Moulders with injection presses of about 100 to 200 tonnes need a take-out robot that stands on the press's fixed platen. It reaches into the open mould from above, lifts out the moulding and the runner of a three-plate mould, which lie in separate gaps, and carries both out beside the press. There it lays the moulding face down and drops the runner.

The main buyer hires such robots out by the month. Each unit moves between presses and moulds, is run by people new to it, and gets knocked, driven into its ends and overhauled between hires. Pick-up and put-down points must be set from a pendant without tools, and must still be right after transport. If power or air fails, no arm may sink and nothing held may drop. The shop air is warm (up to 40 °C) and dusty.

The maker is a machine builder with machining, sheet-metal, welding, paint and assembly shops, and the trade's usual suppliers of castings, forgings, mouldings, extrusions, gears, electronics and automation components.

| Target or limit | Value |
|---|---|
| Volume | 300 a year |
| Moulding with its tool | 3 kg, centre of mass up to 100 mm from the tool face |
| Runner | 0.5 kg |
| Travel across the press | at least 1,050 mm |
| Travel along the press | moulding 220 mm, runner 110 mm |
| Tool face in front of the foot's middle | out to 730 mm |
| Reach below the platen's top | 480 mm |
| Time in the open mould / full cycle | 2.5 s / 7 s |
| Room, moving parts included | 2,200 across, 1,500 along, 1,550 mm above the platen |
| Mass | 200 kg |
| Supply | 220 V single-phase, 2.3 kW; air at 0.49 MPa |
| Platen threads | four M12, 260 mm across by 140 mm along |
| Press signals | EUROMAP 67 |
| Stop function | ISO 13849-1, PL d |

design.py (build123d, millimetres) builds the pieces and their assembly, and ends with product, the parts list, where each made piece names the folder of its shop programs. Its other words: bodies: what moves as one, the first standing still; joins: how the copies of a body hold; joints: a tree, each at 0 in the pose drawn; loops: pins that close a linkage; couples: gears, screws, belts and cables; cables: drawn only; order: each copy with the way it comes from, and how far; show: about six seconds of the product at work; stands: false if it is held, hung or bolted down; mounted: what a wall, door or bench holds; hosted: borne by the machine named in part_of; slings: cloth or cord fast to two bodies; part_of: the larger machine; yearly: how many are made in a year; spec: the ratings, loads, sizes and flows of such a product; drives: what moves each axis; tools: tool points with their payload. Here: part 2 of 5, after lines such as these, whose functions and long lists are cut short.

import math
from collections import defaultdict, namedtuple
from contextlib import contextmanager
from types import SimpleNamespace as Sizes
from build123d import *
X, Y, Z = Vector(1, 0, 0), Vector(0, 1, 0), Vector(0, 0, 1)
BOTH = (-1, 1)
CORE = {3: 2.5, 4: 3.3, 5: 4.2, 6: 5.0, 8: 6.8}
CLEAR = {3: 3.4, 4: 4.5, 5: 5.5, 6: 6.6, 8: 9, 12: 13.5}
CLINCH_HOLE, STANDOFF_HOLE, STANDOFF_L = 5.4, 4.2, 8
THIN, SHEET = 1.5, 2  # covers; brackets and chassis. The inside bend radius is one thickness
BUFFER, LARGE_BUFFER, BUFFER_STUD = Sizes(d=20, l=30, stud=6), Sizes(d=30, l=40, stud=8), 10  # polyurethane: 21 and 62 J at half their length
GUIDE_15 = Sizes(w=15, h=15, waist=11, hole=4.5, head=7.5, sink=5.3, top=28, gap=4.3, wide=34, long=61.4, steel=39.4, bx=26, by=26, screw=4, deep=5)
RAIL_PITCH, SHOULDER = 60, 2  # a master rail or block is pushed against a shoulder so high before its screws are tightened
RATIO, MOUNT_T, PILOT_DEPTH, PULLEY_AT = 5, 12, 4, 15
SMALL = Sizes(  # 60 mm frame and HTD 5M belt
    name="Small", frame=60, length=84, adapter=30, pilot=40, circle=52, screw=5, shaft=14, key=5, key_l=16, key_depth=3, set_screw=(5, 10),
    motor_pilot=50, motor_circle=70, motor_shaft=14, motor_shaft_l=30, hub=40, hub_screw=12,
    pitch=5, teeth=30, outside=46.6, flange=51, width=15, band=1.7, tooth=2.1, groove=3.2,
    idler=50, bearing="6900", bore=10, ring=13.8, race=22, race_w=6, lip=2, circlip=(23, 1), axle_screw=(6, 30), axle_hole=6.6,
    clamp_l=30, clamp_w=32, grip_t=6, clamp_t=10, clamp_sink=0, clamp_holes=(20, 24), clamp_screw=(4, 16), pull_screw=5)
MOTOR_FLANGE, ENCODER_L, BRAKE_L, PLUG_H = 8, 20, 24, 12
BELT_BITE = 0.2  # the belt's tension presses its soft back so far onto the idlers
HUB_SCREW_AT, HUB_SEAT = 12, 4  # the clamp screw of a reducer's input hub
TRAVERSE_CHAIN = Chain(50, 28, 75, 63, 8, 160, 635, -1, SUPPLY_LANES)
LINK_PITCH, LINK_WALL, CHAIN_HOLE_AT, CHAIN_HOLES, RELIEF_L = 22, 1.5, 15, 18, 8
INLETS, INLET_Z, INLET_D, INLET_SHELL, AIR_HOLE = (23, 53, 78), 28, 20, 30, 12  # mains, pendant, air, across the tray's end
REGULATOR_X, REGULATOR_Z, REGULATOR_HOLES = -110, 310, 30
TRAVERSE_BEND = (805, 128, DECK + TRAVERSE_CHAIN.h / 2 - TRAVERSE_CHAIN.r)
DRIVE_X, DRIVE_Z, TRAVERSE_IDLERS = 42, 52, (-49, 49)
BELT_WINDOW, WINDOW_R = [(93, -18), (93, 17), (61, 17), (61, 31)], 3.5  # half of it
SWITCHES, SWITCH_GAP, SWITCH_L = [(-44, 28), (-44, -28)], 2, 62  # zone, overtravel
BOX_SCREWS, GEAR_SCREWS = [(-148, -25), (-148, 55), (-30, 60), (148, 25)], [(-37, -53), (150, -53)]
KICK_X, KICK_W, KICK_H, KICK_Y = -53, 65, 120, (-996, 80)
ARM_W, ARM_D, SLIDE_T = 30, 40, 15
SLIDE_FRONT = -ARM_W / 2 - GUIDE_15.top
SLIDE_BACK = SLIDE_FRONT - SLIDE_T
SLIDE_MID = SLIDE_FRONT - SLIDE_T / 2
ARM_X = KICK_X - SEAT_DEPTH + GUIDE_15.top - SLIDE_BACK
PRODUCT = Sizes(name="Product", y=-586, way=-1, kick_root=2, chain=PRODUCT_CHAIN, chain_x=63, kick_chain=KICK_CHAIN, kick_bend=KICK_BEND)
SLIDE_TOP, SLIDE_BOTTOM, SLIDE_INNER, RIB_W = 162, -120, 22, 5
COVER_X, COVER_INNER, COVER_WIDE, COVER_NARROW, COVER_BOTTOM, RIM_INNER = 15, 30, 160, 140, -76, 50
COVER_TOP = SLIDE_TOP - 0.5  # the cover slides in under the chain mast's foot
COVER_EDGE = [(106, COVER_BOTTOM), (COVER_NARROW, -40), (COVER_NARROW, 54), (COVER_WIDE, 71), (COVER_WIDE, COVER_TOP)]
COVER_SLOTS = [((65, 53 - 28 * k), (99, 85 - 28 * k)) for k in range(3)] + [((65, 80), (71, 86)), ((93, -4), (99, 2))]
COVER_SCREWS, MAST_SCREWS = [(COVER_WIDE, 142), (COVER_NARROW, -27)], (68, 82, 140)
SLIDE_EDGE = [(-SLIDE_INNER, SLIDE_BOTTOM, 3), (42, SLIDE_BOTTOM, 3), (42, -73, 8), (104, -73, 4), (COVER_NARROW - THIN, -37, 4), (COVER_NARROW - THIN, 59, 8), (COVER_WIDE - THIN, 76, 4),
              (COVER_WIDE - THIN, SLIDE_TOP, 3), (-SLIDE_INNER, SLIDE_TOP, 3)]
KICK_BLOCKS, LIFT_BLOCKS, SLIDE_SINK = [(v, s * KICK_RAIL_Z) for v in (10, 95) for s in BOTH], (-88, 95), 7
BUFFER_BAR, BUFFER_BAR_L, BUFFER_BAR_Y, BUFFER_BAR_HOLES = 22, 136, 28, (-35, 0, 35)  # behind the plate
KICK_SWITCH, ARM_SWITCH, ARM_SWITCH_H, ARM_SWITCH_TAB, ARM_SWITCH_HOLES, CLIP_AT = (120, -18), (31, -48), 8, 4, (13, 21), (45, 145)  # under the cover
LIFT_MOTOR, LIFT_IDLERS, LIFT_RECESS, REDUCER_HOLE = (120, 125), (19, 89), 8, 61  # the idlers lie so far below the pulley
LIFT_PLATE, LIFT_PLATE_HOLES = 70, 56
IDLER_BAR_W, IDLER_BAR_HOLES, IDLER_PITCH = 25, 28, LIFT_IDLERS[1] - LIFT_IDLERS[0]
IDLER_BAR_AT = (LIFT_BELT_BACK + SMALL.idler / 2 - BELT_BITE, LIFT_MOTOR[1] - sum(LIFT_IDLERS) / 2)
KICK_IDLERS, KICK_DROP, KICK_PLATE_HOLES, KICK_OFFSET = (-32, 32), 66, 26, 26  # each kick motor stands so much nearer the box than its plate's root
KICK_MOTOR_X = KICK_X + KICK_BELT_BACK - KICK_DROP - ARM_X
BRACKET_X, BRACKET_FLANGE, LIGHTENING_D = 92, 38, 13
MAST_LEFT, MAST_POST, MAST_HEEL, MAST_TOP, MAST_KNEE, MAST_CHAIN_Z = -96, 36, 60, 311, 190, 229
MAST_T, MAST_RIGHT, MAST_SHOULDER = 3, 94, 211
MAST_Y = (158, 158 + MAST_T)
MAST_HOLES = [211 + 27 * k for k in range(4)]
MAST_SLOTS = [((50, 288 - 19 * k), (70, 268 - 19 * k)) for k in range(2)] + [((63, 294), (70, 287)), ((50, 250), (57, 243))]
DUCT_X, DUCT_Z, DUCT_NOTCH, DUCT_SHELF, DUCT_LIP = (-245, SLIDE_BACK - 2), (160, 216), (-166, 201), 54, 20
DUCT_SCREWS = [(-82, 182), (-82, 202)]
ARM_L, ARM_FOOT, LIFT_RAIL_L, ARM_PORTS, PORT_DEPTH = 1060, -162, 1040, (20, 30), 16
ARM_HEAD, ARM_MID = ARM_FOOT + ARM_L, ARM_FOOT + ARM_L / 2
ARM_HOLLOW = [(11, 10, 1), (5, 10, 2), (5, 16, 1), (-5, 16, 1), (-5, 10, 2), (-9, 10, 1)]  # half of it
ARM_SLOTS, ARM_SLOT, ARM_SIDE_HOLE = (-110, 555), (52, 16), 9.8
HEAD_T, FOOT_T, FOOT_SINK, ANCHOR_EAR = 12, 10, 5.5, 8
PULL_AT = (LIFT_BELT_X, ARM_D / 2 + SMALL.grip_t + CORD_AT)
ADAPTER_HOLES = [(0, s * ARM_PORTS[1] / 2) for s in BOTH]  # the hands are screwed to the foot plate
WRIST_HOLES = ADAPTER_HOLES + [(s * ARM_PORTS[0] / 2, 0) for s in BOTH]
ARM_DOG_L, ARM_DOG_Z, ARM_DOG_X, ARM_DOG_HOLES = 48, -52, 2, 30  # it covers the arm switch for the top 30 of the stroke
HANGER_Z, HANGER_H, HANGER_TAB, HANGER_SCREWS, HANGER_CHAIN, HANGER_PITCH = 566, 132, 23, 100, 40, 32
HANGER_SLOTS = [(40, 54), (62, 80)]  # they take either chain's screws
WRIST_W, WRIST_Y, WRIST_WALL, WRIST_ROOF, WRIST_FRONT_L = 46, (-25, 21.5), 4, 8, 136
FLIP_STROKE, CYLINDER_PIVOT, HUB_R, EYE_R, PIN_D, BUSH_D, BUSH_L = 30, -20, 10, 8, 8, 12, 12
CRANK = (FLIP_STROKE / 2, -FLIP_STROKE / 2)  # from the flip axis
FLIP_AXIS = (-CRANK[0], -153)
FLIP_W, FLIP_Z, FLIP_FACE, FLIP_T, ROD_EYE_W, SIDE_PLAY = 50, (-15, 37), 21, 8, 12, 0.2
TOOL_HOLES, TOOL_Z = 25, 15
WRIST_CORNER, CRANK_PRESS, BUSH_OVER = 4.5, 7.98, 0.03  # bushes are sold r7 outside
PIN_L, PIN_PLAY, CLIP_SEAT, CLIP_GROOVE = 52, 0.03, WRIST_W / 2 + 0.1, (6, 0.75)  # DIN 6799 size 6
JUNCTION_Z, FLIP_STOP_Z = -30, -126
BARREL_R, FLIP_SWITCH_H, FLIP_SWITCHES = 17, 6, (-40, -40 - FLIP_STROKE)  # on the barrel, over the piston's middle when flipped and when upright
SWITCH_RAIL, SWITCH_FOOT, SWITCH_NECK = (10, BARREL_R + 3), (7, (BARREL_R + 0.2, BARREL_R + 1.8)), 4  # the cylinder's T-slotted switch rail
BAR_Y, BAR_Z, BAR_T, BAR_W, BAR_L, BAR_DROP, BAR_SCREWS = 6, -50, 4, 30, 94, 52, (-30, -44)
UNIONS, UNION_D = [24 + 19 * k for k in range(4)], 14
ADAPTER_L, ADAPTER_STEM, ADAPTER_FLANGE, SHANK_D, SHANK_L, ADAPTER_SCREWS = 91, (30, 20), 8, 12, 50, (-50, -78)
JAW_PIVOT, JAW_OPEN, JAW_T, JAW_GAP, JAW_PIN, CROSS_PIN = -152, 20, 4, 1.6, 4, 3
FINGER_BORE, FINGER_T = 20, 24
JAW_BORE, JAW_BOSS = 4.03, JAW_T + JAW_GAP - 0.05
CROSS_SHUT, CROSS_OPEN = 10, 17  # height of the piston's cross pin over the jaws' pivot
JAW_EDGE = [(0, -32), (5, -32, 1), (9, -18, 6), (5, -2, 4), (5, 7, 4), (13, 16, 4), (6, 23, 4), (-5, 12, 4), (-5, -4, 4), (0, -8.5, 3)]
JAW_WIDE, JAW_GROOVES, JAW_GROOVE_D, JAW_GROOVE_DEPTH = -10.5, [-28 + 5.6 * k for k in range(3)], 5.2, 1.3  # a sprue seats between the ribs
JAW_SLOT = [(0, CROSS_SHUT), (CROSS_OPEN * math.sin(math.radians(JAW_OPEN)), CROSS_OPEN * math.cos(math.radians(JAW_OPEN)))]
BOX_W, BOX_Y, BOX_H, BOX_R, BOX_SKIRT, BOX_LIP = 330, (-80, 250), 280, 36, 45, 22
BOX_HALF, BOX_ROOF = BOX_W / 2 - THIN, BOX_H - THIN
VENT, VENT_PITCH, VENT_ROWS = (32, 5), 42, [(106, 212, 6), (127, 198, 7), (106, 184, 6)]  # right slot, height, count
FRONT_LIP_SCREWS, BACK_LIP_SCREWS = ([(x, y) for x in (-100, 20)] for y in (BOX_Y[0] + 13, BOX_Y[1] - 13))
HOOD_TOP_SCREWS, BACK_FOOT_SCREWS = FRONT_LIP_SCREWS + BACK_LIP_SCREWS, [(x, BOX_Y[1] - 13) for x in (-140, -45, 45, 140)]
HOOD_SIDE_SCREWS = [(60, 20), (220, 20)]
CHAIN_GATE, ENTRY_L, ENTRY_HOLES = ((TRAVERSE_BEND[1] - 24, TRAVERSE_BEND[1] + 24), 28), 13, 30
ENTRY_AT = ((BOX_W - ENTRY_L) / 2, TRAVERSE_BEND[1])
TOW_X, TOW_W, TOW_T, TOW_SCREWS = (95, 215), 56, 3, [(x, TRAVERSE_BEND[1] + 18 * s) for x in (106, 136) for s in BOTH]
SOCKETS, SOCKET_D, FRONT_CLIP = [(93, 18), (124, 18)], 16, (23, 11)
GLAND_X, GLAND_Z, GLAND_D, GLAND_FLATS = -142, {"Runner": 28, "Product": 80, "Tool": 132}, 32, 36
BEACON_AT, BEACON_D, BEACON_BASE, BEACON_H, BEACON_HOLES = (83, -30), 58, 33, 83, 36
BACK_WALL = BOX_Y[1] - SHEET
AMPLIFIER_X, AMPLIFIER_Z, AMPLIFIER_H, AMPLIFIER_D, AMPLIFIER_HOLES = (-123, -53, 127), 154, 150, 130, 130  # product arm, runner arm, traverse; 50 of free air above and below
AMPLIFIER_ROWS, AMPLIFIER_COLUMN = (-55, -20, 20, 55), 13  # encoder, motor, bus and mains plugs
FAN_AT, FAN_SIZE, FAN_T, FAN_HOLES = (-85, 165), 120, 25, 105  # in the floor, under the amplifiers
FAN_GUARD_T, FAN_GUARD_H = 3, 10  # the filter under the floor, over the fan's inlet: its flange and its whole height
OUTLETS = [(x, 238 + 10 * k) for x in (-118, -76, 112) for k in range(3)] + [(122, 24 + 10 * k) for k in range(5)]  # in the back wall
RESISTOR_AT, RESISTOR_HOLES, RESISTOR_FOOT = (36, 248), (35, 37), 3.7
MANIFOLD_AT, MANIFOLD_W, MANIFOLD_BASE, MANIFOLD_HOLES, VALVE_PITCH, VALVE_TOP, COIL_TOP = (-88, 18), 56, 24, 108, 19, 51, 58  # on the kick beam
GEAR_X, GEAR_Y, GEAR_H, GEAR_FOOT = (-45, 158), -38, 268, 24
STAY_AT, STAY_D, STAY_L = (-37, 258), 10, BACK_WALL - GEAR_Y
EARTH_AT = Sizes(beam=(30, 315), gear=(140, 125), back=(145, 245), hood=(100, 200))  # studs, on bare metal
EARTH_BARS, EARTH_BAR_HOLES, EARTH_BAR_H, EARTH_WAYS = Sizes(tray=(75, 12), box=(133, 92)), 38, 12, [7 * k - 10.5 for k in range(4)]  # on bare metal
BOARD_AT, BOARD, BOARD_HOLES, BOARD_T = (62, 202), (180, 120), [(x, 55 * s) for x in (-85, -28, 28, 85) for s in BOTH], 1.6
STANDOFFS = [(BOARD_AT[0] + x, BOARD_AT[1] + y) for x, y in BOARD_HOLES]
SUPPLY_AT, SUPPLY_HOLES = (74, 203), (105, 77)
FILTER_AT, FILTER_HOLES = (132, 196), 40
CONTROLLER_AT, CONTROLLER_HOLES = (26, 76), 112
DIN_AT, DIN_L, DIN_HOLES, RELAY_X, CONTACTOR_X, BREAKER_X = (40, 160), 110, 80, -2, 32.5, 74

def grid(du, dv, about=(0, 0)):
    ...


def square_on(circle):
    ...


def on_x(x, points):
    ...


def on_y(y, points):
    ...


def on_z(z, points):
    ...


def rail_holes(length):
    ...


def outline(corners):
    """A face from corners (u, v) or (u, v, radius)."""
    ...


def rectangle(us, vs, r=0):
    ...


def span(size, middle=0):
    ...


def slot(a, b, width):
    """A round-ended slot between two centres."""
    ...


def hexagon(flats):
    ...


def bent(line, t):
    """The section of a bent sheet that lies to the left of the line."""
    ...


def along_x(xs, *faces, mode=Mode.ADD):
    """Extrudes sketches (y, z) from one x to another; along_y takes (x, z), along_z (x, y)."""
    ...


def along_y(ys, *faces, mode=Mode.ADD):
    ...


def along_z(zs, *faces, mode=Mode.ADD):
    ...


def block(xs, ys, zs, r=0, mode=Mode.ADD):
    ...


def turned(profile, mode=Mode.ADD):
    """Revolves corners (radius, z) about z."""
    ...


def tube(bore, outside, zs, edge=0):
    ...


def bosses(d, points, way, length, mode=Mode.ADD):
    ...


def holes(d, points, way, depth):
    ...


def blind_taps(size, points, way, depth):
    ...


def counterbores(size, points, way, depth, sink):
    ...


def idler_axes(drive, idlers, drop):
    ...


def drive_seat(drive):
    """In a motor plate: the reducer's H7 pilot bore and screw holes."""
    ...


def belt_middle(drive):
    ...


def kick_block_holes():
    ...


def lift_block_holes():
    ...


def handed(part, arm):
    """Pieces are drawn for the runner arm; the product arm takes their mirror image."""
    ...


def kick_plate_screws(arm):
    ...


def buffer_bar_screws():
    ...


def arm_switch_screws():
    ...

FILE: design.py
def make_slide_plate(arm):
    edge = GUIDE_15.wide / 2
    with BuildPart() as plate:
        along_x((SLIDE_BACK, SLIDE_FRONT), outline(SLIDE_EDGE))
        # Shoulders for the upper kick blocks and the lift blocks
        along_x((SLIDE_BACK - SHOULDER, SLIDE_BACK), *[rectangle(span(GUIDE_15.steel, y), (z + edge, z + edge + RIB_W)) for y, z in KICK_BLOCKS if z > 0])
        along_x((SLIDE_FRONT, SLIDE_FRONT + SHOULDER), *[rectangle((-edge - RIB_W, -edge), span(GUIDE_15.steel, z)) for z in LIFT_BLOCKS])
        holes(REDUCER_HOLE, on_x(SLIDE_BACK, [LIFT_MOTOR]), X, SLIDE_T)
        counterbores(4, on_x(SLIDE_FRONT, kick_block_holes()), -X, SLIDE_T, SLIDE_SINK)
        counterbores(4, on_x(SLIDE_BACK, lift_block_holes()), X, SLIDE_T, SLIDE_SINK)
        counterbores(6, on_x(SLIDE_FRONT, kick_plate_screws(arm) + buffer_bar_screws()), -X, SLIDE_T, SLIDE_SINK)
        holes(6, on_x(SLIDE_BACK, grid(LIFT_PLATE_HOLES, LIFT_PLATE_HOLES, LIFT_MOTOR) + grid(0, IDLER_BAR_HOLES, IDLER_BAR_AT)), X, SLIDE_T)
        holes(8, on_x(SLIDE_BACK, [KICK_SWITCH]), X, SLIDE_T)  # M8 x 1
        blind_taps(3, on_x(SLIDE_FRONT, arm_switch_screws()), -X, 6)
        blind_taps(4, on_x(SLIDE_FRONT, [CLIP_AT]), -X, 8)
        blind_taps(LARGE_BUFFER.stud, [(SLIDE_MID, 0, SLIDE_TOP)], -Z, BUFFER_STUD + 2)
        blind_taps(BUFFER.stud, [(SLIDE_MID, 0, SLIDE_BOTTOM)], Z, BUFFER_STUD + 2)
        blind_taps(5, [(SLIDE_MID, y, SLIDE_TOP) for y in MAST_SCREWS], -Z, 8.5)
        blind_taps(4, [(SLIDE_MID, y - THIN, z) for y, z in COVER_SCREWS], -Y, 8)
        handed(plate.part, arm)
    return plate.part


def make_lift_motor_plate():
    with BuildPart() as plate:
        block(span(LIFT_PLATE), span(LIFT_PLATE), (-LIFT_RECESS, MOUNT_T), 6)
        holes(REDUCER_HOLE, [(0, 0, 0)], -Z, LIFT_RECESS)
        drive_seat(SMALL)
        counterbores(6, on_z(MOUNT_T, grid(LIFT_PLATE_HOLES, LIFT_PLATE_HOLES)), -Z, MOUNT_T + LIFT_RECESS, SLIDE_SINK)
    return plate.part


def make_idler_bar():
    high = LIFT_RECESS + MOUNT_T
    with BuildPart() as bar:
        block(span(IDLER_PITCH + IDLER_BAR_W), span(IDLER_BAR_W), (0, high))
        holes(SMALL.axle_screw[0], on_z(0, grid(IDLER_PITCH, 0)), Z, high)
        counterbores(6, on_z(high, grid(IDLER_BAR_HOLES, 0)), -Z, high, SLIDE_SINK)
    return bar.part


def make_buffer_bar():
    """Carries a slide's buffers in line with the kick; the other slide's inner buffer strikes its bare end."""
    with BuildPart() as bar:
        block(span(BUFFER_BAR_L), span(BUFFER_BAR), (0, BUFFER_BAR))
        holes(6, [(x, 0, 0) for x in BUFFER_BAR_HOLES], Z, BUFFER_BAR)
        for s in BOTH:
            blind_taps(BUFFER.stud, [(s * BUFFER_BAR_L / 2, 0, BUFFER_BAR / 2)], -s * X, BUFFER_STUD + 2)
    return bar.part


def make_kick_motor_plate():
    root, wide, (near, far) = KICK_MOTOR_X - SLIDE_BACK, KICK_IDLERS[1] + 8, span(KICK_PLATE_HOLES + 20, KICK_OFFSET)
    with BuildPart() as plate:
        along_z((0, MOUNT_T), outline([(near, root), (far, root), (wide, -50, 8), (wide, -30, 8), (31, 32, 8), (-31, 32, 8), (-wide, -30, 8), (-wide, -50, 8)]))
        drive_seat(SMALL)
        holes(SMALL.axle_screw[0], on_z(0, idler_axes(SMALL, KICK_IDLERS, KICK_DROP)), Z, MOUNT_T)
        blind_taps(6, on_y(root, grid(KICK_PLATE_HOLES, 0, (KICK_OFFSET, MOUNT_T / 2))), Y, 14)
    return plate.part


def make_cover_face():
    with BuildPart() as face:
        along_x(span(THIN), outline([(COVER_INNER, COVER_BOTTOM, 5), *[(*c, 2 * THIN) for c in COVER_EDGE], (COVER_INNER, COVER_TOP, 5)]))
        along_x(span(THIN), *[slot(a, b, 4) for a, b in COVER_SLOTS], mode=Mode.SUBTRACT)
    return face.part


def make_cover_rim():
    """One strip serves both covers: it has its screw holes along both edges."""
    wide = COVER_X - SLIDE_BACK
    with BuildPart() as rim:
        along_x(span(wide), bent([(RIM_INNER, COVER_BOTTOM), *COVER_EDGE], THIN))
        for x in span(wide - SLIDE_T):
            holes(CLEAR[4], on_x(x, COVER_SCREWS), -Y, THIN)
    return rim.part


def make_chain_mast(arm):
    """Holds the fixed end of a lift chain."""
    wall, edge, knee = MAST_Y[1], MAST_RIGHT - 3 * MAST_T, SLIDE_TOP + 3 * MAST_T
    with BuildPart() as mast:
        along_y(MAST_Y, outline([(MAST_LEFT, knee), (MAST_HEEL, knee), (edge, MAST_KNEE), (edge, MAST_TOP), (MAST_POST, MAST_TOP, 4), (MAST_POST, MAST_SHOULDER, 4), (MAST_LEFT, MAST_SHOULDER, 3)]))
        along_x((MAST_LEFT, MAST_HEEL - 4), bent([(RIM_INNER + 10, SLIDE_TOP), (wall, SLIDE_TOP), (wall, knee + 5)], MAST_T))
        along_z((MAST_KNEE, MAST_TOP), bent([(MAST_RIGHT, wall - BRACKET_FLANGE), (MAST_RIGHT, wall), (edge - 5, wall)], MAST_T))
        fillet(mast.edges().filter_by(Axis.X).filter_by_position(Axis.X, MAST_RIGHT - MAST_T, MAST_RIGHT).group_by(Axis.Y)[0], 12)
        along_y(MAST_Y, *[slot(a, b, 4) for a, b in MAST_SLOTS], mode=Mode.SUBTRACT)
        holes(LIGHTENING_D, [(MAST_RIGHT, MAST_Y[0] - BRACKET_FLANGE / 2, z) for z in MAST_HOLES], -X, MAST_T)
        holes(CLINCH_HOLE, on_y(wall, DUCT_SCREWS + grid(CHAIN_HOLES, 0, (arm.chain_x, MAST_CHAIN_Z))), -Y, MAST_T)
        holes(CLEAR[5], [(SLIDE_MID, y, SLIDE_TOP) for y in MAST_SCREWS], Z, MAST_T)
        handed(mast.part, arm)
    return mast.part


def make_cable_duct(arm):
    """Carries the leads over the lift motor. The slide's kick chain ends on its shelf."""
    face, knee, brow = MAST_Y[1] + SHEET, DUCT_Z[0] + 3 * SHEET, DUCT_Z[1] - 3 * SHEET
    chain_end = (KICK_X + arm.kick_bend[0] - ARM_X, arm.way * (arm.kick_bend[1] + arm.kick_chain.moving - CHAIN_HOLE_AT - arm.y))
    with BuildPart() as duct:
        along_y((MAST_Y[1], face), outline([(DUCT_NOTCH[0], knee), (DUCT_X[1], knee), (DUCT_X[1], brow), (DUCT_X[0], brow), (DUCT_X[0], DUCT_NOTCH[1], 4), (*DUCT_NOTCH, 3)]))
        along_x(DUCT_X, bent([(face, brow - 2), (face, DUCT_Z[1]), (face - DUCT_LIP, DUCT_Z[1])], SHEET))
        along_x((DUCT_NOTCH[0], DUCT_X[1]), bent([(face - DUCT_SHELF, DUCT_Z[0]), (face, DUCT_Z[0]), (face, knee + 5)], SHEET))
        tongue = (face - DUCT_SHELF, face - 4 * SHEET) if arm is PRODUCT else (chain_end[1] - CHAIN_HOLE_AT, face - DUCT_SHELF / 2)
        block((chain_end[0] - arm.kick_chain.w / 2 - 3, DUCT_NOTCH[0] + 10), (face - DUCT_SHELF, tongue[1]), (DUCT_Z[0], DUCT_Z[0] + SHEET), 3)
        block(span(arm.kick_chain.w + 6, chain_end[0]), tongue, (DUCT_Z[0], DUCT_Z[0] + SHEET), 3)
        holes(CLEAR[4], on_y(face, DUCT_SCREWS), -Y, SHEET)
        holes(CLINCH_HOLE, on_z(DUCT_Z[0], grid(CHAIN_HOLES, 0, chain_end)), Z, SHEET)
        handed(duct.part, arm)
    return duct.part


# ---------------------------------------------------------------- arms, wrist and gripper


def arm_section():
    hollow = outline(ARM_HOLLOW + [(x, -y, r) for x, y, r in ARM_HOLLOW[::-1]])
    ports = [Wire.make_circle(CORE[5] / 2, Plane((x, y, 0))) for x, y in grid(*ARM_PORTS)]
    return Face(rectangle(span(ARM_W), span(ARM_D), 2).outer_wire(), [hollow.outer_wire(), *ports])


def make_arm_profile():
    """Origin: its middle. Both arms take the same piece, so the side holes are in both walls."""
    with BuildPart() as arm:
        along_z(span(ARM_L), arm_section())
        holes(4, [(-ARM_W / 2, 0, z) for z in rail_holes(LIFT_RAIL_L)], X, ARM_W / 2)
        holes(4, on_x(0, grid(0, HANGER_SCREWS, (0, HANGER_Z - ARM_MID))), X, ARM_W / 2)
        ends = [span(ARM_SLOT[0] - ARM_SLOT[1], z - ARM_MID) for z in ARM_SLOTS]
        along_x((0, ARM_W / 2), *[slot((0, a), (0, b), ARM_SLOT[1]) for a, b in ends], mode=Mode.SUBTRACT)
        for s in BOTH:
            holes(5, on_z(s * ARM_L / 2, grid(*ARM_PORTS)), -s * Z, PORT_DEPTH)
            holes(4, on_y(0, grid(0, ARM_DOG_HOLES, (ARM_DOG_X, ARM_DOG_Z - ARM_MID))), s * Y, ARM_D / 2)
            holes(ARM_SIDE_HOLE, [(0, 0, ARM_SLOTS[0] - ARM_MID)], s * Y, ARM_D / 2)  # for the flip cylinder's tubes
    return arm.part


def end_plate_side(buffer):
    """Half the outline of a head or foot plate: a tongue for the buffer and an ear for the belt."""
    tongue, ear = SLIDE_MID - buffer.d / 2 - 1, PULL_AT[1] + ANCHOR_EAR
    return [(ARM_W / 2 + 4, ARM_D / 2 + 2, 4), (PULL_AT[0] + SMALL.clamp_w / 2, ear, 4), (PULL_AT[0] - SMALL.clamp_w / 2, ear, 4), (tongue, buffer.d / 2, 5)]


def make_head_plate():
    """Turned over, it fits the other arm."""
    side = end_plate_side(LARGE_BUFFER)
    with BuildPart() as plate:
        along_z(span(HEAD_T), outline([*side, (side[-1][0], -side[-1][1], 5), (-ARM_W / 2, -ARM_D / 2, 5), (side[0][0], -ARM_D / 2, 2)]))
        holes(CLEAR[5], on_z(-HEAD_T / 2, grid(*ARM_PORTS) + [PULL_AT]), Z, HEAD_T)
    return plate.part


def make_foot_plate():
    """Anchors the belt by screws of its own, so a hand comes off while the arm hangs. It has an ear for either arm's belt. Origin: its underside."""
    side = end_plate_side(BUFFER)
    with BuildPart() as plate:
        along_z((0, FOOT_T), outline(side + [(x, -y, r) for x, y, r in side[::-1]]))
        counterbores(5, on_z(0, grid(*ARM_PORTS) + grid(0, 2 * PULL_AT[1], (PULL_AT[0], 0))), Z, FOOT_T, FOOT_SINK)
        holes(5, on_z(0, WRIST_HOLES), Z, FOOT_T)
    return plate.part


def make_arm_dog():
    """The flag for the arm switch; turned over, it fits the other arm. Origin: the middle of the arm's side."""
    flag = SLIDE_FRONT + ARM_SWITCH_H + SWITCH_GAP
    with BuildPart() as dog:
        along_z(span(ARM_DOG_L), bent([(flag, 18), (flag, 0), (ARM_DOG_X + 7, 0)], SHEET))
        holes(CLEAR[4], on_y(0, grid(0, ARM_DOG_HOLES, (ARM_DOG_X, 0))), Y, SHEET)
    return dog.part


def make_chain_hanger():
    """Holds the moving end of a lift chain, by two tabs on the arm's front; turned over, it fits the other arm. Origin: the middle of the arm's side."""
    front = ARM_W / 2
    with BuildPart() as hanger:
        along_z(span(HANGER_H), bent([(front, ARM_D / 2 + 7), (front, -SHEET), (BRACKET_X, -SHEET), (BRACKET_X, BRACKET_FLANGE)], SHEET))
        fillet(hanger.edges().filter_by(Axis.X).group_by(Axis.Y)[-1], 12)
        block((front, front + 3 * SHEET), (-SHEET, ARM_D), span(HANGER_H - 2 * HANGER_TAB), mode=Mode.SUBTRACT)
        holes(LIGHTENING_D, [(BRACKET_X, BRACKET_FLANGE / 2, (k - 1.5) * HANGER_PITCH) for k in range(4)], -X, SHEET)
        holes(CLEAR[4], on_x(front, grid(0, HANGER_SCREWS, (ARM_D / 2, 0))), X, SHEET)
        along_y((-SHEET, 0), *[slot((a, z), (b, z), CLEAR[4]) for a, b in HANGER_SLOTS for z in span(2 * HANGER_CHAIN)], mode=Mode.SUBTRACT)
    return hanger.part


def make_wrist_housing():
    front, back = WRIST_Y
    bottom, inside = FLIP_AXIS[1] - HUB_R, span(WRIST_W - 2 * WRIST_WALL)
    with BuildPart() as housing:
        along_x(span(WRIST_W), outline([(front, 0), (front, bottom, HUB_R), (FLIP_AXIS[0] + 6, bottom, 6), (back, -WRIST_FRONT_L, 6), (back, 0)]))
        along_y((front + WRIST_WALL, back), rectangle(inside, (bottom - 10, -WRIST_ROOF), WRIST_CORNER), mode=Mode.SUBTRACT)
        along_y(WRIST_Y, rectangle(inside, (bottom - 10, -WRIST_FRONT_L), WRIST_CORNER), mode=Mode.SUBTRACT)
        holes(CLEAR[5], on_z(0, WRIST_HOLES), -Z, WRIST_ROOF)
        holes(PIN_D, on_x(-WRIST_W / 2, [FLIP_AXIS, (0, CYLINDER_PIVOT)]), X, WRIST_W)
        holes(4, [(WRIST_W / 2, BAR_Y, BAR_Z + z) for z in BAR_SCREWS], -X, WRIST_WALL)
        holes(4, [(0, front, JUNCTION_Z)], Y, WRIST_WALL)
        holes(5, [(0, front, FLIP_STOP_Z)], Y, WRIST_WALL)
    return housing.part


def make_flip_plate():
    """Origin: on the flip axis. Two lugs carry the bushes and the crank pin."""
    back, wide = FLIP_T - FLIP_FACE, WRIST_W - 2 * WRIST_WALL - 2 * SIDE_PLAY
    lug = [(-FLIP_FACE, FLIP_Z[0]), (-1, FLIP_Z[0], 6), (CRANK[0] + 1, CRANK[1] - 11, EYE_R), (CRANK[0] + 11, CRANK[1] + 1, EYE_R), (5, HUB_R, HUB_R), (back, HUB_R, 5.5), (back, 20), (-FLIP_FACE, 20)]
    with BuildPart() as flip:
        block(span(FLIP_W), (-FLIP_FACE, back), FLIP_Z)
        along_x(span(wide), outline(lug))
        block(span(ROD_EYE_W + 2 * SIDE_PLAY), (back, 40), (-40, 40), mode=Mode.SUBTRACT)
        holes(BUSH_D, [(-wide / 2, 0, 0)], X, wide)
        holes(CRANK_PRESS, [(-wide / 2, *CRANK)], X, wide)  # press fit
        low, high = span(TOOL_HOLES, TOOL_Z)  # tool face: four M6
        holes(6, on_y(-FLIP_FACE, grid(TOOL_HOLES, 0, (0, high))), Y, FLIP_T)
        blind_taps(6, on_y(-FLIP_FACE, grid(TOOL_HOLES, 0, (0, low))), Y, 9)
    return flip.part


def wrist_pin_profile():
    r, (root, width), end, seat = (PIN_D - PIN_PLAY) / 2, CLIP_GROOVE, PIN_L / 2, CLIP_SEAT
    half = [(r, seat), (root / 2, seat), (root / 2, seat + width), (r, seat + width), (r, end - 0.5), (r - 0.5, end), (0, end)]
    return [(x, -z) for x, z in half[::-1]] + half


def make_wrist_pin():
    with BuildPart() as pin:
        turned(wrist_pin_profile())
    return pin.part


def make_fitting_bar():
    """Origin: its top, at the wrist housing's side."""
    with BuildPart() as bar:
        along_y(span(BAR_W), bent([(BAR_L, 0), (0, 0), (0, -BAR_DROP)], BAR_T))
        fillet(bar.edges().filter_by(Axis.Z).group_by(Axis.X)[-1], 6)
        holes(UNION_D + 0.3, [(x, 0, 0) for x in UNIONS], -Z, BAR_T)
        holes(CLEAR[4], [(0, 0, z) for z in BAR_SCREWS], X, BAR_T)
    return bar.part


def make_gripper_adapter():
    with BuildPart() as adapter:
        block(span(ARM_W), span(ARM_D), (-ADAPTER_FLANGE, 0))
        block(span(ADAPTER_STEM[0]), span(ADAPTER_STEM[1]), (-ADAPTER_L, 0))
        holes(CLEAR[5], on_z(0, ADAPTER_HOLES), -Z, ADAPTER_FLANGE)
        r, floor = (SHANK_D + 0.1) / 2, SHANK_L + 2 - ADAPTER_L
        turned([(0, -ADAPTER_L), (r, -ADAPTER_L), (r, floor), (0, floor + 0.6 * r)], Mode.SUBTRACT)
        holes(6, [(0, 0, z) for z in ADAPTER_SCREWS], X, ADAPTER_STEM[0] / 2)
    return adapter.part


def make_jaw():
    """Drawn shut, about its pivot. The grooved face and the pivot boss reach across to the other jaw; the piston's cross pin runs in the slot."""
    a, b = (Vector(*p) for p in JAW_SLOT)
    over = (b - a).normalized() * 0.4
    with BuildPart() as jaw:
        along_z((0, JAW_T), outline(JAW_EDGE))
        along_z((0, 2 * (JAW_T + JAW_GAP)), *(outline(JAW_EDGE) & rectangle((-20, 20), (-40, JAW_WIDE))).faces())
        holes(JAW_GROOVE_D, [(JAW_GROOVE_DEPTH - JAW_GROOVE_D / 2, y, 0) for y in JAW_GROOVES], Z, 2 * (JAW_T + JAW_GAP))
        bosses(8, [(0, 0, 0)], Z, JAW_BOSS)
        holes(JAW_BORE, [(0, 0, 0)], Z, 2 * JAW_T)
        along_z((0, JAW_T), slot(tuple(a - over), tuple(b + over), CROSS_PIN + 0.1), mode=Mode.SUBTRACT)
    return jaw.part


# ---------------------------------------------------------------- control box


def end_wall(y, inward, floor, foot):
    """A wall inside the hood's arch, with a foot along the floor and a lip under the roof."""
    half, knee, top = BOX_HALF - 0.3, floor + 3 * SHEET, BOX_ROOF - 2.5 * SHEET
    side = [(half - 6, knee), (half - 6, knee + 1), (half, knee + 1), (half, top, BOX_R - 4)]
    along_x(span(2 * half - 12), bent([(y, 20), (y, floor), (y + inward * foot, floor)][::inward], SHEET))
    along_y(span(SHEET, y + inward * SHEET / 2), outline(side + [(-c[0], *c[1:]) for c in side[::-1]]))
    along_x(span(BOX_W - 2 * BOX_R - 8), bent([(y + inward * BOX_LIP, BOX_ROOF), (y, BOX_ROOF), (y, BOX_ROOF - 20)][::inward], SHEET))


def vent(middle, length=VENT[0]):
    return slot(*grid(length - VENT[1], 0, middle), VENT[1])


def make_box_chassis():
    front, back = BOX_Y
    vents = [vent((x - k * VENT_PITCH, z)) for x, z, count in VENT_ROWS for k in range(count)]
    grille = [vent((FAN_AT[0], FAN_AT[1] + y), 2 * round(math.sqrt((FAN_SIZE / 2 - 4) ** 2 - y**2))) for y in range(-48, 49, 8)]
    beam = (KICK_X - KICK_W - 3, KICK_X + 7)
    with BuildPart() as box:
        end_wall(front, 1, 0, BOX_LIP)
        along_y((front + 3 * SHEET, back), bent([(-BOX_HALF, BOX_SKIRT), (-BOX_HALF, 0), (BOX_HALF, 0), (BOX_HALF, BOX_SKIRT)], SHEET))
        for s in BOTH:
            block(span(14, s * BOX_HALF), (back - 3 * SHEET, back), (0, BOX_SKIRT), mode=Mode.SUBTRACT)  # room for the back wall
        along_y((front, KICK_Y[1] + 3), rectangle(beam, (-12, KICK_H + 6), 10), mode=Mode.SUBTRACT)
        block((KICK_X - 10, DRIVE_X + BELT_WINDOW[0][0] + 2), (GEAR_Y + 2, 40), (0, SHEET), 4, Mode.SUBTRACT)  # for the drive and the switches
        block((BOX_HALF - 12, BOX_HALF), CHAIN_GATE[0], (0, CHAIN_GATE[1]), mode=Mode.SUBTRACT)
        along_y((front, front + SHEET), *vents, mode=Mode.SUBTRACT)
        holes(SOCKET_D + 0.3, on_y(front, SOCKETS), Y, SHEET)
        holes(GLAND_D + 0.3, [(GLAND_X, front, z) for z in GLAND_Z.values()], Y, SHEET)
        holes(CLEAR[4], on_y(front, [FRONT_CLIP]), Y, SHEET)
        along_z((0, SHEET), *grille, mode=Mode.SUBTRACT)
        holes(CLEAR[6], on_z(0, BOX_SCREWS + GEAR_SCREWS), Z, SHEET)
        holes(CLEAR[4], on_z(0, grid(FAN_HOLES, FAN_HOLES, FAN_AT) + grid(0, FILTER_HOLES, FILTER_AT) + grid(EARTH_BAR_HOLES, 0, EARTH_BARS.box) + BACK_FOOT_SCREWS), Z, SHEET)
        holes(CLINCH_HOLE, on_z(0, TOW_SCREWS) + on_z(BOX_ROOF - SHEET, FRONT_LIP_SCREWS), Z, SHEET)
        for s in BOTH:
            holes(CLINCH_HOLE, on_x(s * BOX_HALF, HOOD_SIDE_SCREWS), -s * X, SHEET)
    return box.part


def make_box_back():  # carries the amplifiers and the switchgear
    back = BOX_Y[1]
    amplifiers = [p for x in AMPLIFIER_X for p in grid(0, AMPLIFIER_HOLES, (x, AMPLIFIER_Z))]
    with BuildPart() as wall:
        end_wall(back, -1, SHEET, BOX_LIP)
        along_y((BACK_WALL, back), *map(vent, OUTLETS), mode=Mode.SUBTRACT)
        holes(CLEAR[4], on_y(back, amplifiers + [STAY_AT, EARTH_AT.back]), -Y, SHEET)
        holes(CLINCH_HOLE, on_y(back, grid(*RESISTOR_HOLES, RESISTOR_AT) + grid(DIN_HOLES, 0, DIN_AT)), -Y, SHEET)
        holes(CLINCH_HOLE, on_z(SHEET, BACK_FOOT_SCREWS) + on_z(BOX_ROOF - SHEET, BACK_LIP_SCREWS), Z, SHEET)
    return wall.part


def make_box_hood():
    with BuildPart() as hood:
        along_y(BOX_Y, bent([(BOX_W / 2, 0), (BOX_W / 2, BOX_H, BOX_R), (-BOX_W / 2, BOX_H, BOX_R), (-BOX_W / 2, 0)], THIN))
        along_x((BOX_HALF, BOX_W / 2), rectangle(CHAIN_GATE[0], (-10, CHAIN_GATE[1]), 4), mode=Mode.SUBTRACT)
        holes(CLEAR[4], on_z(BOX_H, HOOD_TOP_SCREWS + grid(BEACON_HOLES, 0, BEACON_AT) + [EARTH_AT.hood]), -Z, THIN)
        holes(12, on_z(BOX_H, [BEACON_AT]), -Z, THIN)
        holes(CLEAR[5], on_x(-BOX_W / 2, HOOD_SIDE_SCREWS), X, BOX_W)
    return hood.part


def make_tow_plate():
    """Pulls the traverse chain. Origin: its top, on the chain's middle line."""
    with BuildPart() as plate:
        block(TOW_X, span(TOW_W), (-TOW_T, 0), 5)
        chain_end = grid(0, CHAIN_HOLES, (TRAVERSE_BEND[0] - TRAVERSE_CHAIN.moving + CHAIN_HOLE_AT, 0))
        holes(CLEAR[4], on_z(0, [(x, y - TRAVERSE_BEND[1]) for x, y in TOW_SCREWS + grid(0, ENTRY_HOLES, ENTRY_AT)]), -Z, TOW_T)
        holes(CLINCH_HOLE, on_z(0, chain_end), -Z, TOW_T)
    return plate.part


def make_gear_plate():  # carries the 24 V supply and the boards
    with BuildPart() as plate:
        along_x(GEAR_X, bent([(GEAR_Y - GEAR_FOOT, SHEET), (GEAR_Y, SHEET), (GEAR_Y, GEAR_H)], SHEET))
        fillet(plate.edges().filter_by(Axis.Y).group_by(Axis.Z)[-1], 12)
        holes(CLEAR[6], on_z(SHEET, GEAR_SCREWS), Z, SHEET)
        holes(STANDOFF_HOLE, on_y(GEAR_Y, STANDOFFS), -Y, SHEET)
        holes(CLEAR[3], on_y(GEAR_Y, grid(*SUPPLY_HOLES, SUPPLY_AT)), -Y, SHEET)
        holes(CLEAR[4], on_y(GEAR_Y, [STAY_AT, EARTH_AT.gear]), -Y, SHEET)
        holes(CLINCH_HOLE, on_y(GEAR_Y, grid(0, CONTROLLER_HOLES, CONTROLLER_AT)), -Y, SHEET)
    return plate.part


def make_stay():  # ties the gear plate to the back wall
    with BuildPart() as stay:
        bosses(STAY_D, [(0, 0, 0)], Z, STAY_L)
        blind_taps(4, [(0, 0, 0)], Z, 10)
        blind_taps(4, [(0, 0, STAY_L)], -Z, 10)
    return stay.part


def make_io_board():
    with BuildPart() as board:
        block(span(BOARD[0]), span(BOARD[1]), (0, BOARD_T))
        holes(3.2, on_z(0, BOARD_HOLES), Z, BOARD_T)
    return board.part


# ---------------------------------------------------------------- bought: guides, drives, belts and chains


def rail_section(guide, play=0):
    w, n, h = guide.w / 2 + play, guide.waist / 2 + play, guide.h
    half = [(w, 0), (w, h * 0.45), (n, h * 0.58), (n, h * 0.68), (w, h * 0.8), (w, h * 0.95 + play), (w - h * 0.05, h + play)]
    return outline(half + [(-u, v) for u, v in half[::-1]])


def make_rail(guide, length):
    screws = [(x, 0, guide.h) for x in rail_holes(length)]
    with BuildPart() as rail:
        along_x(span(length), rail_section(guide))
        holes(guide.hole, screws, -Z, guide.h)
        holes(guide.head, screws, -Z, guide.sink)
    return rail.part


def make_guide_block(guide):
    with BuildPart() as runner:
        along_x(span(guide.steel), rectangle(span(guide.wide), (guide.gap, guide.top), 0.6))
        along_x(span(guide.long), rectangle(span(guide.wide - 1.4), (guide.gap + 0.2, guide.top - 1.2), 1))  # end caps with wipers
        along_x(span(guide.long), rail_section(guide, 0.05), mode=Mode.SUBTRACT)
        holes(guide.screw, on_z(guide.top, grid(guide.bx, guide.by)), -Z, guide.deep)
    return runner.part


def make_reducer_housing(drive):
    gear_end = drive.adapter - drive.length
    with BuildPart() as housing:
        turned([(0, 3), (drive.pilot / 2 - 0.5, 3), (drive.pilot / 2 - 0.01, 2.5), (drive.pilot / 2 - 0.01, 0), (drive.frame / 2, 0), (drive.frame / 2, gear_end + 1), (drive.frame / 2 - 1, gear_end), (0, gear_end)])
        block(span(drive.frame), span(drive.frame), (-drive.length, gear_end), 4)
        holes(drive.shaft + 5.1, [(0, 0, 3)], -Z, 23)
        holes(drive.pilot + 0.2, [(0, 0, -20)], -Z, drive.length)
        holes(drive.motor_pilot, [(0, 0, -drive.length)], Z, 4)
        holes(drive.screw, on_z(0, square_on(drive.circle)), -Z, 12)
        holes(drive.screw, on_z(-drive.length, square_on(drive.motor_circle)), Z, 12)
        holes(10, [(drive.hub_screw, 0, HUB_SCREW_AT - drive.length)], Y, drive.frame)  # the key's way to the clamp hub
    return housing.part


def make_reducer_plug():
    with BuildPart() as plug:
        turned([(0, -4), (5.02, -4), (5.02, 0), (6, 0), (5.5, 1), (0, 1)])
    return plug.part


def key_outline(drive):
    a, b = span(drive.key_l - drive.key, belt_middle(drive))
    return slot((0, a), (0, b), drive.key)

def make_reducer_output(drive):
    """Planet carrier and keyed shaft."""
    r, end = drive.shaft / 2, PULLEY_AT + drive.width + 5
    with BuildPart() as shaft:
        turned([(0, -44), (drive.pilot / 2, -44), (drive.pilot / 2, -20.1), (r + 2.5, -20.1), (r + 2.5, PULLEY_AT), (r, PULLEY_AT), (r, end - 0.5), (r - 0.5, end), (0, end)])
        along_y((r - drive.key_depth, r), key_outline(drive), mode=Mode.SUBTRACT)
        holes(12.2, [(0, 0, -44)], Z, 16)
    return shaft.part


def make_reducer_input(drive):
    """Sun pinion with the slit hub that clamps the motor's shaft."""
    with BuildPart() as sun:
        turned([(0, 5 - drive.length), (drive.hub / 2, 5 - drive.length), (drive.hub / 2, -44.1), (6, -44.1), (6, -29), (0, -29)])
        holes(drive.motor_shaft, [(0, 0, -drive.length)], Z, drive.motor_shaft_l + 1)
        block((0, drive.hub), span(1.5), (-drive.length, drive.motor_shaft_l + 1 - drive.length), mode=Mode.SUBTRACT)
        size, x, z = drive.clamp_screw[0], drive.hub_screw, HUB_SCREW_AT - drive.length
        counterbores(size, [(x, drive.hub, z)], -Y, drive.hub, drive.hub - HUB_SEAT)
        holes(size, [(x, 0, z)], -Y, drive.hub)
    return sun.part


def make_key(drive):  # DIN 6885 A
    seat = drive.shaft / 2 - drive.key_depth
    with BuildPart() as key:
        along_y((seat, seat + drive.key), key_outline(drive))
    return key.part


def make_pulley(drive):
    r, length, key_top = drive.outside / 2, drive.width + 5, drive.shaft / 2 - drive.key_depth + drive.key
    groove = outline([(r + 1, -drive.groove / 2), (r + 1, drive.groove / 2), (r - drive.tooth - 0.1, drive.groove * 0.45, drive.groove * 0.4), (r - drive.tooth - 0.1, -drive.groove * 0.45, drive.groove * 0.4)])
    with BuildPart() as pulley:
        tube(drive.shaft, drive.outside, span(length))
        along_z(span(length), *[Rot(0, 0, 360 * k / drive.teeth) * groove for k in range(drive.teeth)], mode=Mode.SUBTRACT)
        for s in BOTH:
            tube(drive.shaft, drive.flange, span(1.5, s * (length - 1.5) / 2))
        block(span(drive.key), (0, key_top + 0.3), span(length), mode=Mode.SUBTRACT)
        holes(drive.set_screw[0], [(0, key_top, 0)], Y, r)
    return pulley.part


def make_motor_case(drive, length, brake=0):
    """Housing with the stator and the power socket. Origin: the flange's face."""
    corner = drive.motor_circle / math.sqrt(8) - drive.screw - 0.5
    with BuildPart() as case:
        block(span(drive.frame), span(drive.frame), (-length, 0), 4)
        along_z((-length, -MOTOR_FLANGE), *[rectangle((a * corner, a * drive.frame), (b * corner, b * drive.frame), 4) for a in BOTH for b in BOTH], mode=Mode.SUBTRACT)
        bosses(drive.motor_pilot - 0.02, [(0, 0, 0)], Z, 3)
        block(span(18), (0, drive.frame / 2 + PLUG_H), (6 - length, 26 - length), 2)
        holes(drive.motor_shaft + 0.1, [(0, 0, 3)], -Z, length + 3)
        holes(drive.frame / 2 + 1, [(0, 0, -12)], -Z, length - brake - 22)
        if brake:
            holes(44, [(0, 0, -length)], Z, brake)
        holes(CLEAR[drive.screw], on_z(0, square_on(drive.motor_circle)), -Z, MOTOR_FLANGE)
    return case.part


def make_motor_rotor(drive, length, brake=0):
    """Shaft with the magnets and the encoder's disc."""
    r, magnets, back = drive.motor_shaft / 2, drive.frame / 4, brake + 10.1 - length
    with BuildPart() as rotor:
        turned([(0, -length - 8), (15, -length - 8), (15, -length - 6), (r, -length - 6), (r, back), (magnets, back), (magnets, -12.1), (r, -12.1), (r, drive.motor_shaft_l - 0.5), (r - 0.5, drive.motor_shaft_l), (0, drive.motor_shaft_l)])
    return rotor.part


def make_motor_brake():
    with BuildPart() as brake:
        tube(SMALL.motor_shaft + 0.2, 44, (0, BRAKE_L))
    return brake.part


def make_encoder(drive):
    r = drive.frame / 2 - 4
    with BuildPart() as cap:
        turned([(0, -ENCODER_L), (r, -ENCODER_L, 6), (r, 0), (0, 0)])
        block(span(14), (0, drive.frame / 2 + PLUG_H), (4 - ENCODER_L, -4), 2)
        holes(36, [(0, 0, 0)], -Z, 12)
    return cap.part


def make_bearing_inner(drive):
    with BuildPart() as ring:
        tube(drive.bore, drive.ring, (0, drive.race_w))
    return ring.part


def make_bearing_outer(drive):
    with BuildPart() as ring:
        tube(drive.ring + 0.6, drive.race, (0, drive.race_w), 0.3)
    return ring.part


def make_belt(drive, length):
    """The belt's straight run, teeth down. Origin: the middle of its back. It is drawn on under the travelling loop."""
    land, root, tip = -drive.band, drive.groove / 2 - 0.1, drive.groove / 4
    middles = [(k + 0.5) * drive.pitch - length / 2 for k in range(round(length / drive.pitch))]
    teeth = [p for x in middles for p in ((x - root, land), (x - tip, land - drive.tooth), (x + tip, land - drive.tooth), (x + root, land))]
    with BuildPart() as belt:
        along_y(span(drive.width), Face(Wire.make_polygon([(-length / 2, 0), (-length / 2, land), *teeth, (length / 2, land), (length / 2, 0)])))
    return belt.part


def make_belt_loop(drive, idlers, drop):
    """The stretch of that belt which rises between the idlers and wraps the pulley. It travels with the drive; its teeth are left off."""
    r, big = drive.idler / 2, drive.outside / 2

    def round_from_below(centre, radius, angle):
        return centre + Vector(math.sin(angle), -math.cos(angle)) * radius

    with BuildPart() as loop:
        with BuildSketch():
            with BuildLine():
                for s, axis in zip(BOTH, idler_axes(drive, idlers, drop)):
                    idler, feet = Vector(*axis), []
                    wrap = math.atan2(-idler.Y, s * idler.X) + math.asin((r + drive.band + big) / idler.length)
                    for small, large, start in ((r, big + drive.band, 0.25), (r + drive.band, big, math.acos((r - BELT_BITE) / (r + drive.band)))):
                        a, b, c = (round_from_below(idler, small, -s * t) for t in (start, (start + wrap) / 2, wrap))
                        d, e, f = (round_from_below(Vector(), -large, -s * t) for t in (wrap, wrap / 2, 0))
                        ThreePointArc(a, b, c)
                        Line(c, d)
                        ThreePointArc(d, e, f)
                        feet.append(a)
                    Line(*feet)
            make_face()
        extrude(amount=drive.width / 2, both=True)
    return loop.part


def chain_corners(chain, layer=0):
    """The corners (x, y, radius) of a line round the chain's bend, so far outside its middle."""
    r, bend, sag = chain.r + layer, chain.bend + layer, math.radians(chain.sag)
    crest = bend - r + bend * math.tan(math.pi / 4 - sag / 2)
    sweep = [(r - (r - crest) / math.tan(sag), r, bend + 2 * (r - bend) / (1 - math.cos(sag)))] if sag else []
    return [(r, -r, bend), (r, crest, bend), *sweep]


def chain_runs(chain):
    """Length and radius of each stretch, from the fixed end on."""
    sag, (x, _, sweep) = math.radians(chain.sag), chain_corners(chain)[-1]
    level = x - sweep * math.tan(sag / 2) if sag else 0
    return [(chain.fixed + chain.r - chain.bend, None), ((math.pi - sag) * chain.bend, chain.bend), (sag * sweep, sweep), (chain.moving + level, None)]


def make_chain(chain):
    """Origin: between the runs, r short of the bend's end. The fixed run lies at -y and the moving run at +y, both toward -x. Its links are drawn as one piece."""
    length = sum(run for run, _ in chain_runs(chain))
    count, top = round(length / LINK_PITCH), chain.h / 2
    pitch = length / count

    def spot(s, out):
        here, way = complex(-chain.fixed, -chain.r), 1
        for run, radius in chain_runs(chain):
            step, s = min(s, run), max(s - run, 0)
            onward = way * math.e ** (1j * step / radius) if radius else way
            here, way = here + (1j * (way - onward) * radius if radius else way * step), onward
        here -= 1j * way * out
        return here.real, here.imag

    def edge(side):
        notches = [p for k in range(2, count - 1) for p in (spot(k * pitch - 2, side * top), spot(k * pitch, side * (top - 7)), spot(k * pitch + 2, side * top))]
        return [spot(0, side * top), *notches, spot(length, side * top)]

    def bar(a, b, side, sunk):
        return Face(Wire.make_polygon([spot(s, side * (top - sunk - t)) for s, t in ((a, 0), (b, 0), (b, LINK_WALL), (a, LINK_WALL))]))

    cheek = Face(Wire.make_polygon(edge(1) + edge(-1)[::-1]), [Wire.make_circle(2.5, Plane((*spot(k * pitch, 0), 0))) for k in range(2, count - 1)])
    bars = [bar(k * pitch + 3.5, (k + 1) * pitch - 3.5, side, 0.8) for k in range(2, count - 2) for side in BOTH]
    with BuildPart() as links:
        for s in BOTH:
            along_z(span(LINK_WALL, s * (chain.w - LINK_WALL) / 2), cheek)
        along_z(span(chain.w - LINK_WALL), *bars, bar(0, 36, 1, 0), bar(length - 36, length, chain.side, 0))
        for run, s in zip((chain.fixed, chain.moving), BOTH):  # each end link clamps every lead against pull
            block((-run, RELIEF_L - run), span(chain.h, s * chain.r), span(chain.w - LINK_WALL))
            for d, across, layer in chain.lanes.values():
                holes(d, [(-run, s * (chain.r + layer), across)], X, RELIEF_L)
        for points, way in chain_holes(chain):
            holes(CLEAR[4], points, -way, LINK_WALL)
    return links.part


def chain_holes(chain):
    """For the fixed and the moving end link: its two holes, on the inside, and the way that the screws' heads face."""
    ends = ((chain.fixed, -chain.r, -1), (chain.moving, chain.r, chain.side))
    return [([(CHAIN_HOLE_AT - run, y + way * (chain.h / 2 - LINK_WALL), z) for z in span(CHAIN_HOLES)], -way * Y) for run, y, way in ends]


# ---------------------------------------------------------------- bought: pneumatics


def make_flip_cylinder():
    """Origin: its rear pivot."""
    with BuildPart() as barrel:
        turned([(0, -10), (17, -10), (18, -11), (18, -28), (BARREL_R, -29), (BARREL_R, -81), (18, -82), (18, -99), (17, -100), (0, -100)])
        along_x(span(WRIST_W - 2 * WRIST_WALL - 2 * SIDE_PLAY), outline([(-7, -14), (7, -14), (7, 7, 7), (-7, 7, 7)]))
        holes(PIN_D, [(-WRIST_W / 2, 0, 0)], X, WRIST_W)
        holes(32, [(0, 0, -30)], -Z, FLIP_STROKE + 20.4)
        holes(10.1, [(0, 0, -100)], Z, 30)
        bosses(9, [(-5, 14, -20), (5, 14, -91)], Y, 16)  # elbows with throttles
        block(span(SWITCH_RAIL[0]), (BARREL_R - 0.8, SWITCH_RAIL[1]), (-81, -29))
        block(span(SWITCH_FOOT[0] + 0.1), SWITCH_FOOT[1], (-81, -29), mode=Mode.SUBTRACT)
        block(span(SWITCH_NECK + 0.1), (SWITCH_FOOT[1][0], SWITCH_RAIL[1]), (-81, -29), mode=Mode.SUBTRACT)
    return barrel.part


def make_flip_piston():
    """Drawn out, in the cylinder's frame."""
    eye = FLIP_AXIS[1] + CRANK[1] - CYLINDER_PIVOT
    with BuildPart() as piston:
        bosses(31.9, [(0, 0, -30.2 - FLIP_STROKE)], -Z, 20)
        bosses(10, [(0, 0, eye)], Z, -eye - 70)
        bosses(2 * EYE_R - 1, [(-ROD_EYE_W / 2, 0, eye)], X, ROD_EYE_W)
        holes(PIN_D + 0.04, [(-ROD_EYE_W / 2, 0, eye)], X, ROD_EYE_W)
    return piston.part


def make_finger_cylinder():
    """Origin: the jaws' pivot in its fork."""
    top = -ADAPTER_L - JAW_PIVOT
    with BuildPart() as body:
        along_y(span(FINGER_T), outline([(-13, top), (-13, 8), (-6, -6, 5), (6, -6, 5), (13, 8), (13, top)]))
        bosses(SHANK_D, [(0, 0, top)], Z, SHANK_L)
        block((SHANK_D / 2 - 2, SHANK_D), span(SHANK_D), (top + 6, top + SHANK_L - 3), mode=Mode.SUBTRACT)  # flat for the clamp screws
        block(span(30), span(2 * (JAW_T + JAW_GAP) + 0.2), (-10, 25), mode=Mode.SUBTRACT)
        holes(FINGER_BORE, [(0, 0, 38)], Z, CROSS_OPEN - CROSS_SHUT + 8.4)
        holes(6.1, [(0, 0, 25)], Z, 14)
        holes(JAW_PIN - 0.02, [(0, -FINGER_T / 2, 0)], Y, FINGER_T)
        holes(CROSS_PIN + 0.5, [(0, -FINGER_T / 2, CROSS_OPEN)], Y, FINGER_T)
        bosses(8, on_y(-FINGER_T / 2, [(-5, 56), (5, 34)]), -Y, 8)  # tube fittings
        block((-19, -13), span(6), (32, 54))  # grip switch
    return body.part


def make_finger_piston():
    with BuildPart() as piston:
        bosses(FINGER_BORE - 0.1, [(0, 0, 38.2 + CROSS_OPEN - CROSS_SHUT)], Z, 8)
        bosses(6, [(0, 0, 32)], Z, 15)
        block(span(5), span(2 * JAW_GAP - 0.2), (CROSS_OPEN - 3.5, 33))
        holes(CROSS_PIN, [(0, -JAW_GAP, CROSS_OPEN)], Y, 2 * JAW_GAP)
    return piston.part


def make_bulkhead_union():
    with BuildPart() as union:
        along_z((0, 5), hexagon(16))
        turned([(0, -18), (6, -18), (6, -16), (4.5, -16), (4.5, -14), (UNION_D / 2, -14), (UNION_D / 2, 0), (6.5, 5), (6.5, 14), (4.5, 14), (4.5, 16), (6, 16), (6, 18), (0, 18)])
        holes(6.1, [(0, 0, -18)], Z, 36)
    return union.part


def make_filter_regulator():
    """Filter regulator with gauge. Origin: between the screws of its bracket."""
    axis = (0, INLETS[2] - 30)
    with BuildPart() as unit:
        along_x(span(46), bent([(0, 10), (0, -14), (axis[1], -14)], SHEET))
        block(span(40), span(40, axis[1]), (-54, -13), 5)
        bosses(28, [(*axis, -13)], Z, 8)
        bosses(34, [(*axis, -54)], -Z, 60)
        bosses(10, [(*axis, -114)], -Z, 12)
        bosses(36, [(0, axis[1], -34)], Y, 36)
        bosses(15, [(-36, axis[1], -34)], X, 72)
        holes(CLEAR[5], on_y(0, grid(REGULATOR_HOLES, 0)), Y, SHEET)
    return unit.part


def make_valve_manifold():
    """From -y: vacuum ejector with the vacuum and pressure switches, product grip, flip, runner grip, and the dump valve at the inlet. The outlets face -x."""
    with BuildPart() as unit:
        block(span(MANIFOLD_W), span(MANIFOLD_HOLES + 12), (0, MANIFOLD_BASE), 2)
        for k in range(-2, 3):
            block((-34, 22), span(18, k * VALVE_PITCH), (MANIFOLD_BASE, VALVE_TOP), 1)
            block((22, 48), span(16, k * VALVE_PITCH), (MANIFOLD_BASE + 2, COIL_TOP), 2)
        holes(CLEAR[4], on_z(0, grid(0, MANIFOLD_HOLES)), Z, MANIFOLD_BASE)
    return unit.part


# ---------------------------------------------------------------- bought: electrics. Each stands on z = 0 with its back


def make_amplifier(width):
    with BuildPart() as unit:
        block(span(width), span(AMPLIFIER_H), (0, AMPLIFIER_D - 10), 2)
        along_y(span(AMPLIFIER_H), *[rectangle((width / 2 - 10, width / 2), span(5, z)) for z in range(20, 90, 10)], mode=Mode.SUBTRACT)  # cooling fins
        along_z((0, AMPLIFIER_D), *[rectangle(span(14, s * AMPLIFIER_COLUMN), span(22, y)) for y in AMPLIFIER_ROWS for s in BOTH])
        holes(4, on_z(0, grid(0, AMPLIFIER_HOLES)), Z, 10)
    return unit.part


def make_power_supply():
    with BuildPart() as unit:
        block(span(129), span(97), (0, 30))
        block((47.5, 64.5), span(97), (16, 30), mode=Mode.SUBTRACT)
        bosses(6, [(56, 9.5 * k, 16) for k in range(-3, 4)], Z, 3)
        along_z((29, 30), *[slot((x, -36), (x, 36), 3) for x in range(-52, 40, 8)], mode=Mode.SUBTRACT)
        holes(3, on_z(0, grid(*SUPPLY_HOLES)), Z, 4)
    return unit.part


def make_motion_controller():
    with BuildPart() as unit:
        block(span(96), span(100), (0, 26), 3)
        block(span(24), span(CONTROLLER_HOLES + 12), (0, 2), 3)
        along_x((-52, 52), *[rectangle(span(18, y), (8, 22)) for y in (-25, 25)])  # plugs
        holes(CLEAR[4], on_z(0, grid(0, CONTROLLER_HOLES)), Z, 2)
    return unit.part


def make_mains_filter():
    with BuildPart() as unit:
        block(span(44), span(60), (0, 32), 4)
        block(span(26), span(72), (10, 22))
        holes(4, on_z(0, grid(0, FILTER_HOLES)), Z, 10)
    return unit.part


def make_braking_resistor():
    with BuildPart() as unit:
        block(span(65), span(47.5), (0, RESISTOR_FOOT))
        block(span(65), span(27), (0, 24))
        along_x(span(65), *[rectangle(span(2.5, y), (21, 24)) for y in range(-10, 11, 5)], mode=Mode.SUBTRACT)
        bosses(4, [(-44, 0, 12)], X, 88)  # sleeved tags
        holes(4.4, on_z(0, grid(*RESISTOR_HOLES)), Z, RESISTOR_FOOT)
    return unit.part


def make_din_rail():  # EN 60715, 35 x 7.5
    half = [(13.5, 0), (13.5, 6.5), (17.5, 6.5), (17.5, 7.5), (12.5, 7.5), (12.5, 1)]
    with BuildPart() as rail:
        along_x(span(DIN_L), outline(half + [(-u, v) for u, v in half[::-1]]))
        holes(CLEAR[4], on_z(0, grid(DIN_HOLES, 0)), Z, 1)
    return rail.part


def make_din_device(width, depth):
    """A breaker, contactor or relay, with the catches that snap behind the rail's lips."""
    half = [(17.5, 7.5), (17.5, 6.5), (16.9, 6.5), (17.5, 4), (40, 4), (40, 48), (22, 48), (22, depth)]
    with BuildPart() as unit:
        along_x(span(width), outline(half + [(-u, v) for u, v in half[::-1]]))
        block(span(width - 8), span(8), (depth, depth + 5), 1)
        holes(6, on_z(48, grid(width / 2, 62)), -Z, 4)
    return unit.part


def make_fan():
    with BuildPart() as fan:
        block(span(FAN_SIZE), span(FAN_SIZE), (0, FAN_T), 4)
        holes(FAN_SIZE - 3, [(0, 0, 0)], Z, FAN_T)
        bosses(44, [(0, 0, 0)], Z, FAN_T - 2)
        along_z((0, 3), rectangle(span(FAN_SIZE - 1), span(3)), rectangle(span(3), span(FAN_SIZE - 1)))
        along_z((5, FAN_T - 3), *[Rot(0, 0, 360 * k / 7) * outline([(20, -4), (55, 10), (55, 12), (20, -2)]) for k in range(7)])
        holes(CLEAR[4], on_z(0, grid(FAN_HOLES, FAN_HOLES)), Z, FAN_T)
    return fan.part


def make_fan_filter():
    """A guard with a washable mat under a clip-on cover; the fan's screws hold it. Origin: its face on the box's floor, z outward."""
    with BuildPart() as unit:
        block(span(FAN_SIZE), span(FAN_SIZE), (0, FAN_GUARD_T), 4)
        bosses(FAN_SIZE - 4, [(0, 0, 0)], Z, FAN_GUARD_H)
        along_z((FAN_GUARD_H - 2, FAN_GUARD_H), *[vent((0, y), 2 * round(math.sqrt(50**2 - y**2))) for y in range(-40, 41, 10)], mode=Mode.SUBTRACT)
        holes(CLEAR[4], on_z(0, grid(FAN_HOLES, FAN_HOLES)), Z, FAN_GUARD_T)
    return unit.part


def make_beacon_base():
    with BuildPart() as base:
        bosses(BEACON_D, [(0, 0, 0)], Z, BEACON_BASE)
        holes(4, on_z(0, grid(BEACON_HOLES, 0)), Z, 10)
        along_x((BEACON_D / 2 - 5, BEACON_D / 2), *[slot((-10, z), (10, z), 1.5) for z in (10, 13, 16)], mode=Mode.SUBTRACT)  # the buzzer's slots
    return base.part
